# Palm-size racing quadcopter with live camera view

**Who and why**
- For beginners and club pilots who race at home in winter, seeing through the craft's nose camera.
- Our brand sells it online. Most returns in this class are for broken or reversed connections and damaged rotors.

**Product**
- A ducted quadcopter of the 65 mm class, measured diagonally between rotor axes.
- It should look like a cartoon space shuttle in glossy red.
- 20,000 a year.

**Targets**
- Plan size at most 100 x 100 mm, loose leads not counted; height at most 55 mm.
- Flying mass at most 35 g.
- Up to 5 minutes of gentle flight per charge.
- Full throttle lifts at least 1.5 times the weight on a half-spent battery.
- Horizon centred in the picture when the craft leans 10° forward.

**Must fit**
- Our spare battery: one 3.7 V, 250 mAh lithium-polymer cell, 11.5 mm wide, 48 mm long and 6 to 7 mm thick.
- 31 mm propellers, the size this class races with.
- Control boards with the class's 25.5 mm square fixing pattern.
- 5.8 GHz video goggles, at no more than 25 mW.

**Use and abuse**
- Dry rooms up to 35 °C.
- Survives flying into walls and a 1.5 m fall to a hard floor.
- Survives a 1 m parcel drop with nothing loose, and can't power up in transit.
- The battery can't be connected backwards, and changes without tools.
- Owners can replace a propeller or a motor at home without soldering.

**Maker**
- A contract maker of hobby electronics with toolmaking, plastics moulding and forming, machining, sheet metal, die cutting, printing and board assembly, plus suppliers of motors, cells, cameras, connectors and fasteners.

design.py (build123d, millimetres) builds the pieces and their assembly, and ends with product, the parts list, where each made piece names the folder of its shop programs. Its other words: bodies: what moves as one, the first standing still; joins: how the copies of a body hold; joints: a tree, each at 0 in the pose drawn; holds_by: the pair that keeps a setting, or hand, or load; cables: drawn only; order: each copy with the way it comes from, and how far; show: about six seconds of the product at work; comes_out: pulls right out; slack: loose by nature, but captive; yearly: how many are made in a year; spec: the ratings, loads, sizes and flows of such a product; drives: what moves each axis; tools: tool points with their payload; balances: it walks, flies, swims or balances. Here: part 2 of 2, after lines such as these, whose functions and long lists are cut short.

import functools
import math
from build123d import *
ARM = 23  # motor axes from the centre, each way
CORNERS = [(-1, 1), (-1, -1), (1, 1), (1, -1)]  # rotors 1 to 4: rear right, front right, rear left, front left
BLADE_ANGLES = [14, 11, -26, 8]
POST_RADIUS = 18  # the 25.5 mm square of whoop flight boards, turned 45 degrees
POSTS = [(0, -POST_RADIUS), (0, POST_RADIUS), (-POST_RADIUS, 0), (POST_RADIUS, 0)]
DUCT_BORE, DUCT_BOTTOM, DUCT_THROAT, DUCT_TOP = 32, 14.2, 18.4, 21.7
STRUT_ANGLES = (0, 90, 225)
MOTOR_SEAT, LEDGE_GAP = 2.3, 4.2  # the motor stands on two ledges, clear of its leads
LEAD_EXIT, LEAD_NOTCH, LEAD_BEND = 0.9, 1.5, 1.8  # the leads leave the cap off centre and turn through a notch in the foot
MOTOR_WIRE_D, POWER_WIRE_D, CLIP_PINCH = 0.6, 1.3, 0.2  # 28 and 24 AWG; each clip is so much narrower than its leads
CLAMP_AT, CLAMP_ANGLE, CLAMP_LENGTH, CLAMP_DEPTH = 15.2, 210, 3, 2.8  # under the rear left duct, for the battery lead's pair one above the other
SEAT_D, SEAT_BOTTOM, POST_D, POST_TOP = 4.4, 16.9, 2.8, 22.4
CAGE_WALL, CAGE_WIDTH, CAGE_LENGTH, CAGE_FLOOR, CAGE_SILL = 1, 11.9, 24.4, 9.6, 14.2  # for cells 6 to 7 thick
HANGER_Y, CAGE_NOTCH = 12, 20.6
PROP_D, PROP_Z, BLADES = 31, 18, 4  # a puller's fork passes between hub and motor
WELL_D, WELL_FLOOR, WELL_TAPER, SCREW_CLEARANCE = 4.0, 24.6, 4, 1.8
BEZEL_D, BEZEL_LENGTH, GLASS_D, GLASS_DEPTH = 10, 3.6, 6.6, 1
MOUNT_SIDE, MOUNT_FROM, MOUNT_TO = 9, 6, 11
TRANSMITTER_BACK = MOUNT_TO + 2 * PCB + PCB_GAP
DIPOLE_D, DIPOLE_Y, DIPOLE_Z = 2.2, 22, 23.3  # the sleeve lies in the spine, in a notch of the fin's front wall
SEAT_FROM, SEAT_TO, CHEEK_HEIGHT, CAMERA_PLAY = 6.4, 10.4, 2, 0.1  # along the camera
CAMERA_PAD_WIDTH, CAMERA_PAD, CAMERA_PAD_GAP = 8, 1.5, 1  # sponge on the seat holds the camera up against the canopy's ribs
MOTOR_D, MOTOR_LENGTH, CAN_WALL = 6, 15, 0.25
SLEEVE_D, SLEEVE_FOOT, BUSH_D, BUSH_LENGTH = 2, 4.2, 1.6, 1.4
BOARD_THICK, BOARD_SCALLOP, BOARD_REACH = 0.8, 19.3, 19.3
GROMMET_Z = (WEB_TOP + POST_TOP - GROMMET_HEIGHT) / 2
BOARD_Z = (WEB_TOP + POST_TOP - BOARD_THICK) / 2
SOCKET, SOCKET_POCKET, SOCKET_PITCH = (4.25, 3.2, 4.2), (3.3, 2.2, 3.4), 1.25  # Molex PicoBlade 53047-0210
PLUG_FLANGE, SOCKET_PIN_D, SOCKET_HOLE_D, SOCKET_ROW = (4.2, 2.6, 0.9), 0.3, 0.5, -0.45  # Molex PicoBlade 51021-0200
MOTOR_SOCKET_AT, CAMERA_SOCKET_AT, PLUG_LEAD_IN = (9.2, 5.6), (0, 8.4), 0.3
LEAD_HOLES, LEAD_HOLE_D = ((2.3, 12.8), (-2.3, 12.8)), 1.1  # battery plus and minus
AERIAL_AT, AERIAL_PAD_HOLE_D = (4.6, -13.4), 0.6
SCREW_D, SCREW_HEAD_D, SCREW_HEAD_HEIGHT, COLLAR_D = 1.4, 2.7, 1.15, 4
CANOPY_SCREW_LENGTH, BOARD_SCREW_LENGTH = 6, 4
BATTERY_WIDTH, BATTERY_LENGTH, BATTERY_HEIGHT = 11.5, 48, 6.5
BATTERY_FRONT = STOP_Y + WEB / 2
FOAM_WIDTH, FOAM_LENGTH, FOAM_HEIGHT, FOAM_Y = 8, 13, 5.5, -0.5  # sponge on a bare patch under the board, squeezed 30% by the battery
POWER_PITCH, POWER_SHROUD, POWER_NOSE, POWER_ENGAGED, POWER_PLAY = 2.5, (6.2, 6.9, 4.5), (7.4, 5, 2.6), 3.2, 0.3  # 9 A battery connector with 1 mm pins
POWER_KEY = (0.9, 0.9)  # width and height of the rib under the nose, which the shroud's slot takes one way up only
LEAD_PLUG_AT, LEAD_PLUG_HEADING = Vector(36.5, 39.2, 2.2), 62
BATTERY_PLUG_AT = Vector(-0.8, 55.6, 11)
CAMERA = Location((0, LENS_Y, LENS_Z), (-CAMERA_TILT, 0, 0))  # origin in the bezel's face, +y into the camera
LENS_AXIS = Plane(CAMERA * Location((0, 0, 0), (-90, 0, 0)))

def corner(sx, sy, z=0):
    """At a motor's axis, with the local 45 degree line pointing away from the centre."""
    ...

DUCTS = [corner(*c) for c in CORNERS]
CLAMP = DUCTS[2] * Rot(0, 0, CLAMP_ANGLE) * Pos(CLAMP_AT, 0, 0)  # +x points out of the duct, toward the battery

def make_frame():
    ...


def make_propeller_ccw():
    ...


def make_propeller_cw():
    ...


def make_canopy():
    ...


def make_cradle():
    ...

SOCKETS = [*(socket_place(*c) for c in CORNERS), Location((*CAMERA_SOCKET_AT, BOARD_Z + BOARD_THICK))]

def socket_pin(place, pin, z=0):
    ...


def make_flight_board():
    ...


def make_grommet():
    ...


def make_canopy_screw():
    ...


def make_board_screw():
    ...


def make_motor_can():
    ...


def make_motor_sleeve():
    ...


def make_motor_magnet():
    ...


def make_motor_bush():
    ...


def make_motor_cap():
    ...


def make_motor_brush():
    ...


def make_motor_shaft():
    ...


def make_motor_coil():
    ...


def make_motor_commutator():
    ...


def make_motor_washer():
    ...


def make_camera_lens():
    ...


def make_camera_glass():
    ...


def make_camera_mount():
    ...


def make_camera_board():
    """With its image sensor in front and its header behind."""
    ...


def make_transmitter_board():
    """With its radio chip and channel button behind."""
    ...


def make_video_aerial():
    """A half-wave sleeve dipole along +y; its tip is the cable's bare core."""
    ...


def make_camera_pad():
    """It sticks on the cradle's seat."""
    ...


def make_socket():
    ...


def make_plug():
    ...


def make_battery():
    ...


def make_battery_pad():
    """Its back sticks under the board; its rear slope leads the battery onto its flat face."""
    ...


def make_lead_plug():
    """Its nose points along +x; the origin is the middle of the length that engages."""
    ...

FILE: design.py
def make_battery_plug():
    """Its mouth opens toward -x; the origin is the middle of the length that engages."""
    length, width, height = POWER_SHROUD
    mouth, onward = -POWER_ENGAGED / 2, (Align.MIN, Align.CENTER, Align.CENTER)
    with BuildPart() as plug:
        with Locations((mouth, 0, 0)):
            Box(*POWER_SHROUD, align=onward)
            fillet(plug.edges().filter_by(Axis.X), 0.5)
            Box(POWER_ENGAGED + 0.2, POWER_NOSE[1] + POWER_PLAY, POWER_NOSE[2] + POWER_PLAY, align=onward, mode=Mode.SUBTRACT)
            Box(POWER_ENGAGED, POWER_KEY[0] + POWER_PLAY, height, align=(Align.MIN, Align.CENTER, Align.MAX), mode=Mode.SUBTRACT)  # key slot
        with GridLocations(0, POWER_PITCH, 1, 2):
            with Locations((mouth + 1, 0, 0)):
                Box(POWER_ENGAGED, 1, 1, align=onward)
            with Locations((0.4, 0, height / 2)):
                Box(2, 0.8, 1.8, mode=Mode.SUBTRACT)  # latch windows
    return plug.part


# ================================================================ places
MOTORS = [corner(*c, MOTOR_SEAT) for c in CORNERS]
ROTORS = [Location((sx * ARM, sy * ARM, PROP_Z), (0, 0, angle)) for (sx, sy), angle in zip(CORNERS, BLADE_ANGLES)]
CLOCKWISE = [sx * sy < 0 for sx, sy in CORNERS]
LENS = Location(LENS_AXIS)
DIPOLE = Location((0, DIPOLE_Y, DIPOLE_Z))
CAMERA_SEAT = CAMERA * Pos(0, (SEAT_FROM + SEAT_TO) / 2, -MOUNT_SIDE / 2 - CAMERA_PAD_GAP)

LEAD_PLUG = Location(LEAD_PLUG_AT, (0, 0, LEAD_PLUG_HEADING))
PLUG_WAY, PLUG_CHORD = Plane(LEAD_PLUG).x_dir, BATTERY_PLUG_AT - LEAD_PLUG_AT
SWING_AXIS = PLUG_WAY.cross(PLUG_CHORD).normalized()
SWING_SIDE = SWING_AXIS.cross(PLUG_WAY)
SWING_CENTRE = LEAD_PLUG_AT + SWING_SIDE * PLUG_CHORD.length ** 2 / (2 * PLUG_CHORD.dot(SWING_SIDE))
SWING = 2 * PLUG_WAY.get_angle(PLUG_CHORD)
BATTERY_PLUG = Pos(SWING_CENTRE) * Location((0, 0, 0), tuple(SWING_AXIS), SWING) * Pos(-SWING_CENTRE) * LEAD_PLUG


# ================================================================ wiring
def along(place, point, way, body="frame"):
    """A cable's point and direction, given in the coordinates of a place."""
    at = (place * Pos(*point)).position
    return [body, at, (place * Pos(Vector(point) + Vector(way))).position - at]


def motor_lead(k, pin):
    """From the motor's cap round through the foot's notch, up beside the holder, through the clip and under the duct to its plug."""
    strut, (_, sy) = DUCTS[k] * Rot(0, 0, STRUT_ANGLES[2]), CORNERS[k]
    plug = socket_pin(SOCKETS[k], pin, SOCKET[2] + PLUG_FLANGE[2])
    side, riser, level = (pin - 1.5) * MOTOR_WIRE_D, LEAD_EXIT + 2 * LEAD_BEND, DUCT_BOTTOM - MOTOR_WIRE_D
    way = [((LEAD_EXIT, side, MOTOR_SEAT), (0, 0, -1)), ((LEAD_EXIT + LEAD_BEND, side, MOTOR_SEAT - LEAD_BEND), (1, 0, 0)), ((riser, side, MOTOR_SEAT), (0, 0, 1)),
           ((riser, side, level - LEAD_BEND), (0, 0, 1)), ((riser + LEAD_BEND, side, level), (1, 0, 0)), ((DUCT_BORE / 2, side, level - 0.3), (1, 0, 0))]
    under = plug + Vector(0, sy * LEAD_BEND, -LEAD_BEND - (sy * plug.Y < MOTOR_SOCKET_AT[1]) * MOTOR_WIRE_D)
    colour = (("red", "blue") if CLOCKWISE[k] else ("white", "black"))[pin - 1]
    return {"d": MOTOR_WIRE_D, "finish": f"{colour} plastic", "through": [*(along(strut, *w) for w in way), ["frame", under, [0, -sy, 0]], ["frame", plug, [0, 0, 1]]]}


def battery_lead(pin):
    """From the board's rear corner over the battery, down behind the cage, through its clamp and out under the rear left duct."""
    (x, y), side = LEAD_HOLES[pin - 1], pin - 1.5
    lane, level = HANGER_Y + 2 + side * POWER_WIRE_D, DUCT_BOTTOM - (2.5 - pin) * POWER_WIRE_D
    return {"d": POWER_WIRE_D, "finish": ("red plastic", "black plastic")[pin - 1], "through": [
        ["frame", [x, y, BOARD_Z], [1, 0.8 * (pin - 1), -1]], ["frame", [4.4, lane, 18.2], [1, 0, -0.5]], ["frame", [6.6, lane, 15.4], [0.1, 0, -1]],
        along(CLAMP, (CLAMP_LENGTH / 2 - 0.3, 0, level), (-1, 0, 0)), along(CLAMP, (-CLAMP_LENGTH / 2, 0, level), (-1, 0, 0)),
        ["frame", [14, 22, 9 + 2 * side], [0.2, 1, -0.6]], ["frame", [18 - side, 29.5 + side, 5.5 + side], [1, 0.7, -0.5]],
        along(LEAD_PLUG, (POWER_ENGAGED / 2 - POWER_NOSE[0], side * POWER_PITCH, 0), (1, 0, 0), "lead plug")]}


def battery_wire(pin):
    side = pin - 1.5
    cell = [side * POWER_PITCH, BATTERY_FRONT + BATTERY_LENGTH, CAGE_FLOOR + BATTERY_HEIGHT - 1.4]
    return {"d": POWER_WIRE_D, "finish": "white plastic", "through": [["battery", cell, [0, 1, 0]], along(BATTERY_PLUG, (POWER_SHROUD[0] - POWER_ENGAGED / 2, side * POWER_PITCH, 0), (-1, 0, 0), "battery")]}


def camera_lead(pin):
    """A loop in the back of the head lets the canopy lift 25 mm with the camera plugged in."""
    plug, side = socket_pin(SOCKETS[4], pin, SOCKET[2] + PLUG_FLANGE[2]), pin - 1.5
    loop = [((-4.8, 5.5, 31.5), (-0.5, -0.6, 1)), ((-4.6, 3, 38), (0.4, -0.2, 1)), ((0, 3, 40.6), (1, 0.2, 0)), ((2.6, 5.8, 36.5), (0, 0.6, -1)), ((0, 5.5, 33.8), (-1, -1, 0.2))]
    return {"d": 0.6, "finish": ("red plastic", "black plastic")[pin - 1], "through": [
        ["frame", plug, [0, 0, 1]], *(["frame", Vector(at) + Vector(0.4, 0.7, 0.4) * side, way] for at, way in loop),
        along(CAMERA, (plug.X * 2, TRANSMITTER_BACK, 4.5), (0, -1, 0))]}


VIDEO_AERIAL = {"d": 0.9, "finish": "black plastic", "through": [
    along(CAMERA, (3, TRANSMITTER_BACK, -4), (0, 1, 0)), ["frame", [3, 8.6, 26.5], [0, 1, -0.3]], ["frame", [0, POST_RADIUS, 24.2], [0, 1, -0.1]],
    ["frame", DIPOLE.position, [0, 1, 0]]]}
RADIO_AERIAL = {"d": 0.5, "finish": "white plastic", "through": [
    ["frame", [*AERIAL_AT, BOARD_Z + BOARD_THICK], [0, 0, 1]], ["frame", [5, -11, 23.2], [0.2, 1, 0]],
    ["frame", [6, 2.6, 23.3], [0, 1, 0]], ["frame", [5.8, 5.6, 26.5], [-0.1, 0, 1]], ["frame", [4.6, 4.6, 35], [-0.2, -0.2, 1]]]}


if __name__ == "__main__":
    can, sleeve, magnet, bush, cap, brush = make_motor_can(), make_motor_sleeve(), make_motor_magnet(), make_motor_bush(), make_motor_cap(), make_motor_brush()
    shaft, coil, commutator, washer = make_motor_shaft(), make_motor_coil(), make_motor_commutator(), make_motor_washer()
    cw, ccw, socket, plug = make_propeller_cw(), make_propeller_ccw(), make_socket(), make_plug()
    grommet, board_screw, canopy_screw = make_grommet(), make_board_screw(), make_canopy_screw()
    assembly = Compound(children=[
        Location() * make_frame(),  # Frame-1
        Location() * make_canopy(),  # Canopy-1
        *[place * cw for place, hand in zip(ROTORS, CLOCKWISE) if hand],  # Propeller CW
        *[place * ccw for place, hand in zip(ROTORS, CLOCKWISE) if not hand],  # Propeller CCW
        *[place * can for place in MOTORS],  # Motor can
        *[place * sleeve for place in MOTORS],  # Motor sleeve
        *[place * magnet for place in MOTORS],  # Motor magnet
        *[place * Pos(0, 0, z) * bush for place in MOTORS for z in (SLEEVE_FOOT, MOTOR_LENGTH - BUSH_LENGTH)],  # Motor bush
        *[place * cap for place in MOTORS],  # Motor cap
        *[place * Rot(0, 0, angle) * brush for place in MOTORS for angle in (0, 180)],  # Motor brush
        *[place * shaft for place in MOTORS],  # Motor shaft
        *[place * coil for place in MOTORS],  # Motor coil
        *[place * commutator for place in MOTORS],  # Motor commutator
        *[place * washer for place in MOTORS],  # Motor washer
        Location((0, 0, BOARD_Z)) * make_flight_board(),  # Flight board-1
        *[Location((x, y, GROMMET_Z)) * grommet for x, y in POSTS],  # Grommet
        *[Location((x, y, POST_TOP)) * board_screw for x, y in POSTS[:2]],  # Board screw
        *[Location((x, y, WELL_FLOOR)) * canopy_screw for x, y in POSTS[2:]],  # Canopy screw
        *[place * socket for place in SOCKETS],  # Socket
        *[place * plug for place in SOCKETS],  # Plug
        Location() * make_cradle(),  # Camera cradle-1
        LENS * make_camera_lens(),  # Camera lens-1
        LENS * make_camera_glass(),  # Camera glass-1
        LENS * make_camera_mount(),  # Camera mount-1
        LENS * make_camera_board(),  # Camera board-1
        LENS * make_transmitter_board(),  # Transmitter board-1
        CAMERA_SEAT * make_camera_pad(),  # Camera pad-1
        DIPOLE * make_video_aerial(),  # Video aerial-1
        Location((0, FOAM_Y, BOARD_Z)) * make_battery_pad(),  # Battery pad-1
        Location((0, BATTERY_FRONT, CAGE_FLOOR)) * make_battery(),  # Battery-1
        BATTERY_PLUG * make_battery_plug(),  # Battery plug-1
        LEAD_PLUG * make_lead_plug(),  # Lead plug-1
    ])

MOTOR = "coreless motor 6 x 15, 3.7 V 1.6 A, 67000 rpm"
CAMERA_UNIT = "FPV camera 800 TVL with 5.8 GHz 25 mW transmitter, 5 V 1 W"
CELL = "protected LiPo battery 3.7 V 250 mAh 45C, cut-off at 2.4 V and 15 A, with lead and keyed 9 A plug"  # the protection board lies under its end tape
ROTOR_NAMES = ["rear right rotor", "front right rotor", "rear left rotor", "front left rotor"]
PROPELLERS = ["Propeller CW-1", "Propeller CCW-1", "Propeller CCW-2", "Propeller CW-2"]
CAMERA_PARTS = ["Camera lens-1", "Camera glass-1", "Camera mount-1", "Camera board-1", "Transmitter board-1"]
FOUR = (1, 2, 3, 4)


def turning(n):
    return [f"Motor {part}-{n}" for part in ("shaft", "coil", "commutator", "washer")]


def standing(n):
    return [*(f"Motor {part}-{n}" for part in ("can", "sleeve", "magnet", "cap")), *(f"Motor {part}-{k}" for part in ("bush", "brush") for k in (2 * n - 1, 2 * n))]


def spin(*turns):
    return {name: 360 * t for name, t in zip(ROTOR_NAMES, turns)}


product = {
    "name": "Shuttle, 65 mm ducted FPV quadcopter",
    "yearly": 20000,
    "pieces": {
        "Frame": {"folder": "frame", "material": "PP", "finish": "#1c1d20 plastic"},
        "Canopy": {"folder": "canopy", "material": "ABS", "finish": "#d41a12 plastic"},
        "Propeller CW": {"folder": "propeller_cw", "material": "PA6", "finish": "#f03828 plastic"},
        "Propeller CCW": {"folder": "propeller_ccw", "material": "PA6", "finish": "#f03828 plastic"},
        "Camera cradle": {"folder": "cradle", "material": "ABS", "finish": "black plastic"},
        "Flight board": {"folder": "flight_board", "material": "FR4", "finish": "black plastic"},
        "Motor can": {"bought": MOTOR, "finish": "nickel", "material": "steel", "grams": 0.6},
        "Motor sleeve": {"bought": MOTOR, "finish": "brass", "material": "brass", "grams": 0.1},
        "Motor magnet": {"bought": MOTOR, "finish": "dark grey paint", "material": "neodymium", "grams": 0.77},
        "Motor bush": {"bought": MOTOR, "finish": "bronze", "material": "sintered bronze", "grams": 0.015},
        "Motor cap": {"bought": MOTOR, "finish": "white plastic", "material": "PA6", "grams": 0.04},
        "Motor brush": {"bought": MOTOR, "finish": "brass", "material": "phosphor bronze", "grams": 0.002},
        "Motor shaft": {"bought": MOTOR, "finish": "stainless steel", "material": "stainless steel 420", "grams": 0.075},
        "Motor coil": {"bought": MOTOR, "finish": "copper", "material": "copper", "grams": 0.32},
        "Motor commutator": {"bought": MOTOR, "finish": "brass", "material": "PA6", "grams": 0.03},
        "Motor washer": {"bought": MOTOR, "finish": "white plastic", "material": "PTFE", "grams": 0.002},
        "Grommet": {"bought": "silicone damping grommet 5 x 4.4, bore 2.8", "finish": "black rubber", "material": "silicone", "grams": 0.05},
        "Board screw": {"bought": "collar-head tapping screw 1.4 x 4", "finish": "nickel", "material": "steel", "grams": 0.09,
                        "threads": [{"male": True, "d": SCREW_D, "pitch": -0.45, "from": [0, 0, 0], "to": [0, 0, -BOARD_SCREW_LENGTH]}]},
        "Canopy screw": {"bought": f"TAPPING {SCREW_D}x{CANOPY_SCREW_LENGTH}"},
        "Socket": {"bought": "PicoBlade header 53047-0210, 2 pins, 1.25 mm", "finish": "#efe8d8 plastic", "material": "PA6", "grams": 0.05},
        "Plug": {"bought": "PicoBlade plug 51021-0200, 2 pins, 1.25 mm", "finish": "white plastic", "material": "PA6", "grams": 0.04},
        "Camera lens": {"bought": CAMERA_UNIT, "finish": "#17181b plastic", "material": "PC", "grams": 1.0},
        "Camera glass": {"bought": CAMERA_UNIT, "finish": "#2c3350 paint", "material": "glass", "grams": 0.15},
        "Camera mount": {"bought": CAMERA_UNIT, "finish": "black plastic", "material": "ABS", "grams": 0.35},
        "Camera board": {"bought": CAMERA_UNIT, "finish": "#15351f plastic", "material": "FR4", "grams": 1.1},
        "Transmitter board": {"bought": CAMERA_UNIT, "finish": "#1d4f9c plastic", "material": "FR4", "grams": 1.1},
        "Video aerial": {"bought": "5.8 GHz half-wave sleeve dipole on coaxial cable", "finish": "black plastic", "material": "brass", "grams": 0.15},
        "Camera pad": {"bought": "self-adhesive EPDM sponge tape 8 x 1.5, 4 long", "finish": "black rubber", "material": "foam", "grams": 0.01},
        "Battery pad": {"bought": "self-adhesive EPDM sponge wedge strip 13 x 5.5, 8 long, 80 kPa at 25%", "finish": "black rubber", "material": "foam", "grams": 0.08},
        "Battery": {"bought": CELL, "finish": "#dcdcd6 plastic", "material": "foil pouch", "grams": 6.6},
        "Battery plug": {"bought": CELL, "finish": "white plastic", "material": "PA6", "grams": 0.35},
        "Lead plug": {"bought": "keyed battery connector plug for 2 pins of 1 mm, 2.5 mm pitch, 9 A", "finish": "white plastic", "material": "PA6", "grams": 0.25},
    },
    "bodies": {"frame": ["Frame-1"], **{name: [*turning(n), propeller] for n, name, propeller in zip(FOUR, ROTOR_NAMES, PROPELLERS)},
               "battery": ["Battery-1", "Battery plug-1"], "lead plug": ["Lead plug-1"]},  # the battery's plug hangs on its two wires and moves with the cell
    "joins": [
        *[[f"Motor can-{n}", "Frame-1", "press"] for n in FOUR],  # between the two lands, down to the ledges
        *[[propeller, f"Motor shaft-{n}", "press"] for n, propeller in zip(FOUR, PROPELLERS)],
        *[[f"Socket-{n}", "Flight board-1", "solder"] for n in (*FOUR, 5)],
        *[[f"Plug-{n}", f"Socket-{n}", "press"] for n in (*FOUR, 5)],  # the connector's own friction lock
        ["Battery pad-1", "Flight board-1", "glue"],  # its self-adhesive back
        ["Camera pad-1", "Camera cradle-1", "glue"],  # likewise
        ["Camera cradle-1", "Canopy-1", "press"],  # on the two dowels; the camera is shut in between them
        ["Video aerial-1", "Canopy-1", "glue"],  # a dab in its notch
    ],
    "joints": [
        *[{"name": name, "type": "hinge", "on": "frame", "moves": name, "at": place.position, "axis": [0, 0, -1 if hand else 1]} for name, place, hand in zip(ROTOR_NAMES, ROTORS, CLOCKWISE)],
        {"name": "battery", "type": "slide", "on": "frame", "moves": "battery", "at": [0, 0, CAGE_FLOOR], "axis": [0, 1, 0], "range": [0, 2 * ARM], "comes_out": True, "holds_by": ["Battery pad-1", "Battery-1"]},
        {"name": "lead plug", "type": "hinge", "on": "frame", "moves": "lead plug", "at": SWING_CENTRE, "axis": SWING_AXIS, "range": [0, SWING], "slack": True},  # a plug on a soft lead
    ],
    # Direct drive: 0.53 mN m an ampere, 0.7 ohm, 67,000 rpm without load. Hover is 8 g a rotor at 27,000 rpm: 0.45 mN m, or 0.9 A in the winding at 60% duty.
    # That is a little over the steady rating, as in all of this class. Full throttle on a half-spent cell is 36,000 rpm, 0.8 mN m and 1.6 A, and lifts 1.7 times the weight.
    "drives": [{"joint": name, "by": [f"Motor magnet-{n}", f"Motor coil-{n}"], "rated": 0.0004, "peak": 0.0008, "speed": 67000 * 6, "brake": False} for n, name in zip(FOUR, ROTOR_NAMES)],
    "tools": [{"on": "Camera lens-1", "at": CAMERA.position, "payload_kg": 0.002}],
    "balances": True,
    # VBAT 3.7 V: the cell, through its protection, its keyed plug and the battery lead (24 AWG) to J1. The plug is the only switch and the stop.
    # Hover draws 4 x 0.9 A x 60% + 0.45 A for the converter = 2.6 A, five minutes of the cell, which is charged off the craft.
    # Bursts draw 7 A and sag a half-spent cell of 0.1 ohm to 3.1 V; a fresh one gives 9 A. The protection opens at 2.4 V or 15 A.
    # That plug is rated at 9 A. Full throttle exceeds the steady rating of the motor sockets (1 A).
    # +5V 0.3 A: step-up converter U5, to regulator U4, and to the camera and transmitter (0.2 A) through socket J6 and the camera lead.
    # +3V3 0.07 A: regulator U4, to processor U1, gyro U2 and receiver U3, all on the board. It holds when the cell sags, and with it the cell's gauge,
    # which the receiver sends back to the pilot's radio.
    # Motors 1 to 4, 2.2 A each at full throttle on a fresh cell: low-side transistors Q1 to Q4 (5 A) with freewheel diodes, sockets J2 to J5, 28 AWG leads.
    # No brakes or encoders. Gate pull-downs hold the motors off until the processor is armed.
    # The firmware, which is open-source and no part of this design, cuts them when the radio link is lost or the gyro reports a crash.
    "cables": [
        *[motor_lead(k, pin) for k in range(4) for pin in (1, 2)],
        *[lead(pin) for lead in (battery_lead, battery_wire, camera_lead) for pin in (1, 2)],
        VIDEO_AERIAL, RADIO_AERIAL,
    ],
    "order": [
        {"put": ["Frame-1"]},
        *[{"put": [*standing(n), *turning(n)], "from": [0, 0, 1], "travel": 24} for n in FOUR],
        {"group": "flight controller", "steps": [
            {"put": ["Flight board-1"]},
            {"put": [f"Socket-{n}" for n in FOUR], "from": [0, 0, -1], "travel": 6},
            {"put": ["Socket-5"], "from": [0, 0, 1], "travel": 6},
            {"put": ["Battery pad-1"], "from": [0, 0, -1], "travel": 8},
            *[{"put": [f"Grommet-{n}"], "from": [x / POST_RADIUS, y / POST_RADIUS, 0], "travel": 6} for n, (x, y) in zip(FOUR, POSTS)]]},
        {"put": ["@flight controller"], "from": [0, 0, 1], "travel": 15},
        {"put": ["Lead plug-1"], "from": [1, 0, 0], "travel": 12},  # it comes on the board's lead, down through the empty bay; the lead is pressed into its clamp
        {"put": ["Board screw-1", "Board screw-2"], "from": [0, 0, 1], "travel": 10},
        {"put": [f"Plug-{n}" for n in FOUR], "from": [0, 0, -1], "travel": 10},  # they come on the motors' leads, through collar and window
        {"put": ["Plug-5"], "from": [0, 0, 1], "travel": 8},  # it comes on the camera's lead, with the head held over the board
        {"group": "cradle", "steps": [{"put": ["Camera cradle-1"]}, {"put": ["Camera pad-1"], "from": [0, 0, 1], "travel": 10}]},
        {"group": "head", "steps": [
            {"put": ["Canopy-1"]},
            {"put": CAMERA_PARTS, "path": [LENS_AXIS.z_dir * BEZEL_LENGTH, [0, 0, -24]]},  # the canopy lies on its back; the camera slides along the ribs to their stop
            {"put": ["Video aerial-1"], "from": [0, 0, -1], "travel": 12},
            {"put": ["@cradle"], "from": [0, 0, -1], "travel": 16}]},
        {"put": ["@head"], "from": [0, 0, 1], "travel": 15},
        {"put": ["Canopy screw-1", "Canopy screw-2"], "from": [0, 0, 1], "travel": 12},
        {"put": PROPELLERS, "from": [0, 0, 1], "travel": 12},
        {"put": ["Battery-1", "Battery plug-1"], "from": [0, 1, 0], "travel": 65},
    ],
    "show": [
        {"move": {"lead plug": SWING}, "seconds": 1},  # plugged in
        {"light": True, "move": spin(1, 1, 1, 1), "seconds": 1},  # armed
        {"move": spin(5, 5, 5, 5), "seconds": 1.5, "steady": True},  # climb
        {"move": spin(9, 7, 9, 7), "seconds": 1, "steady": True},  # pitch forward
        {"move": spin(13, 11, 11, 9), "seconds": 1, "steady": True},  # roll
        {"move": spin(17, 13, 13, 13), "seconds": 1, "steady": True},  # yaw
    ],
    "spec": {
        "grams": 29,
        "volts": 3.7, "watts": 11, "run_hours": 5 / 60,
    },
}
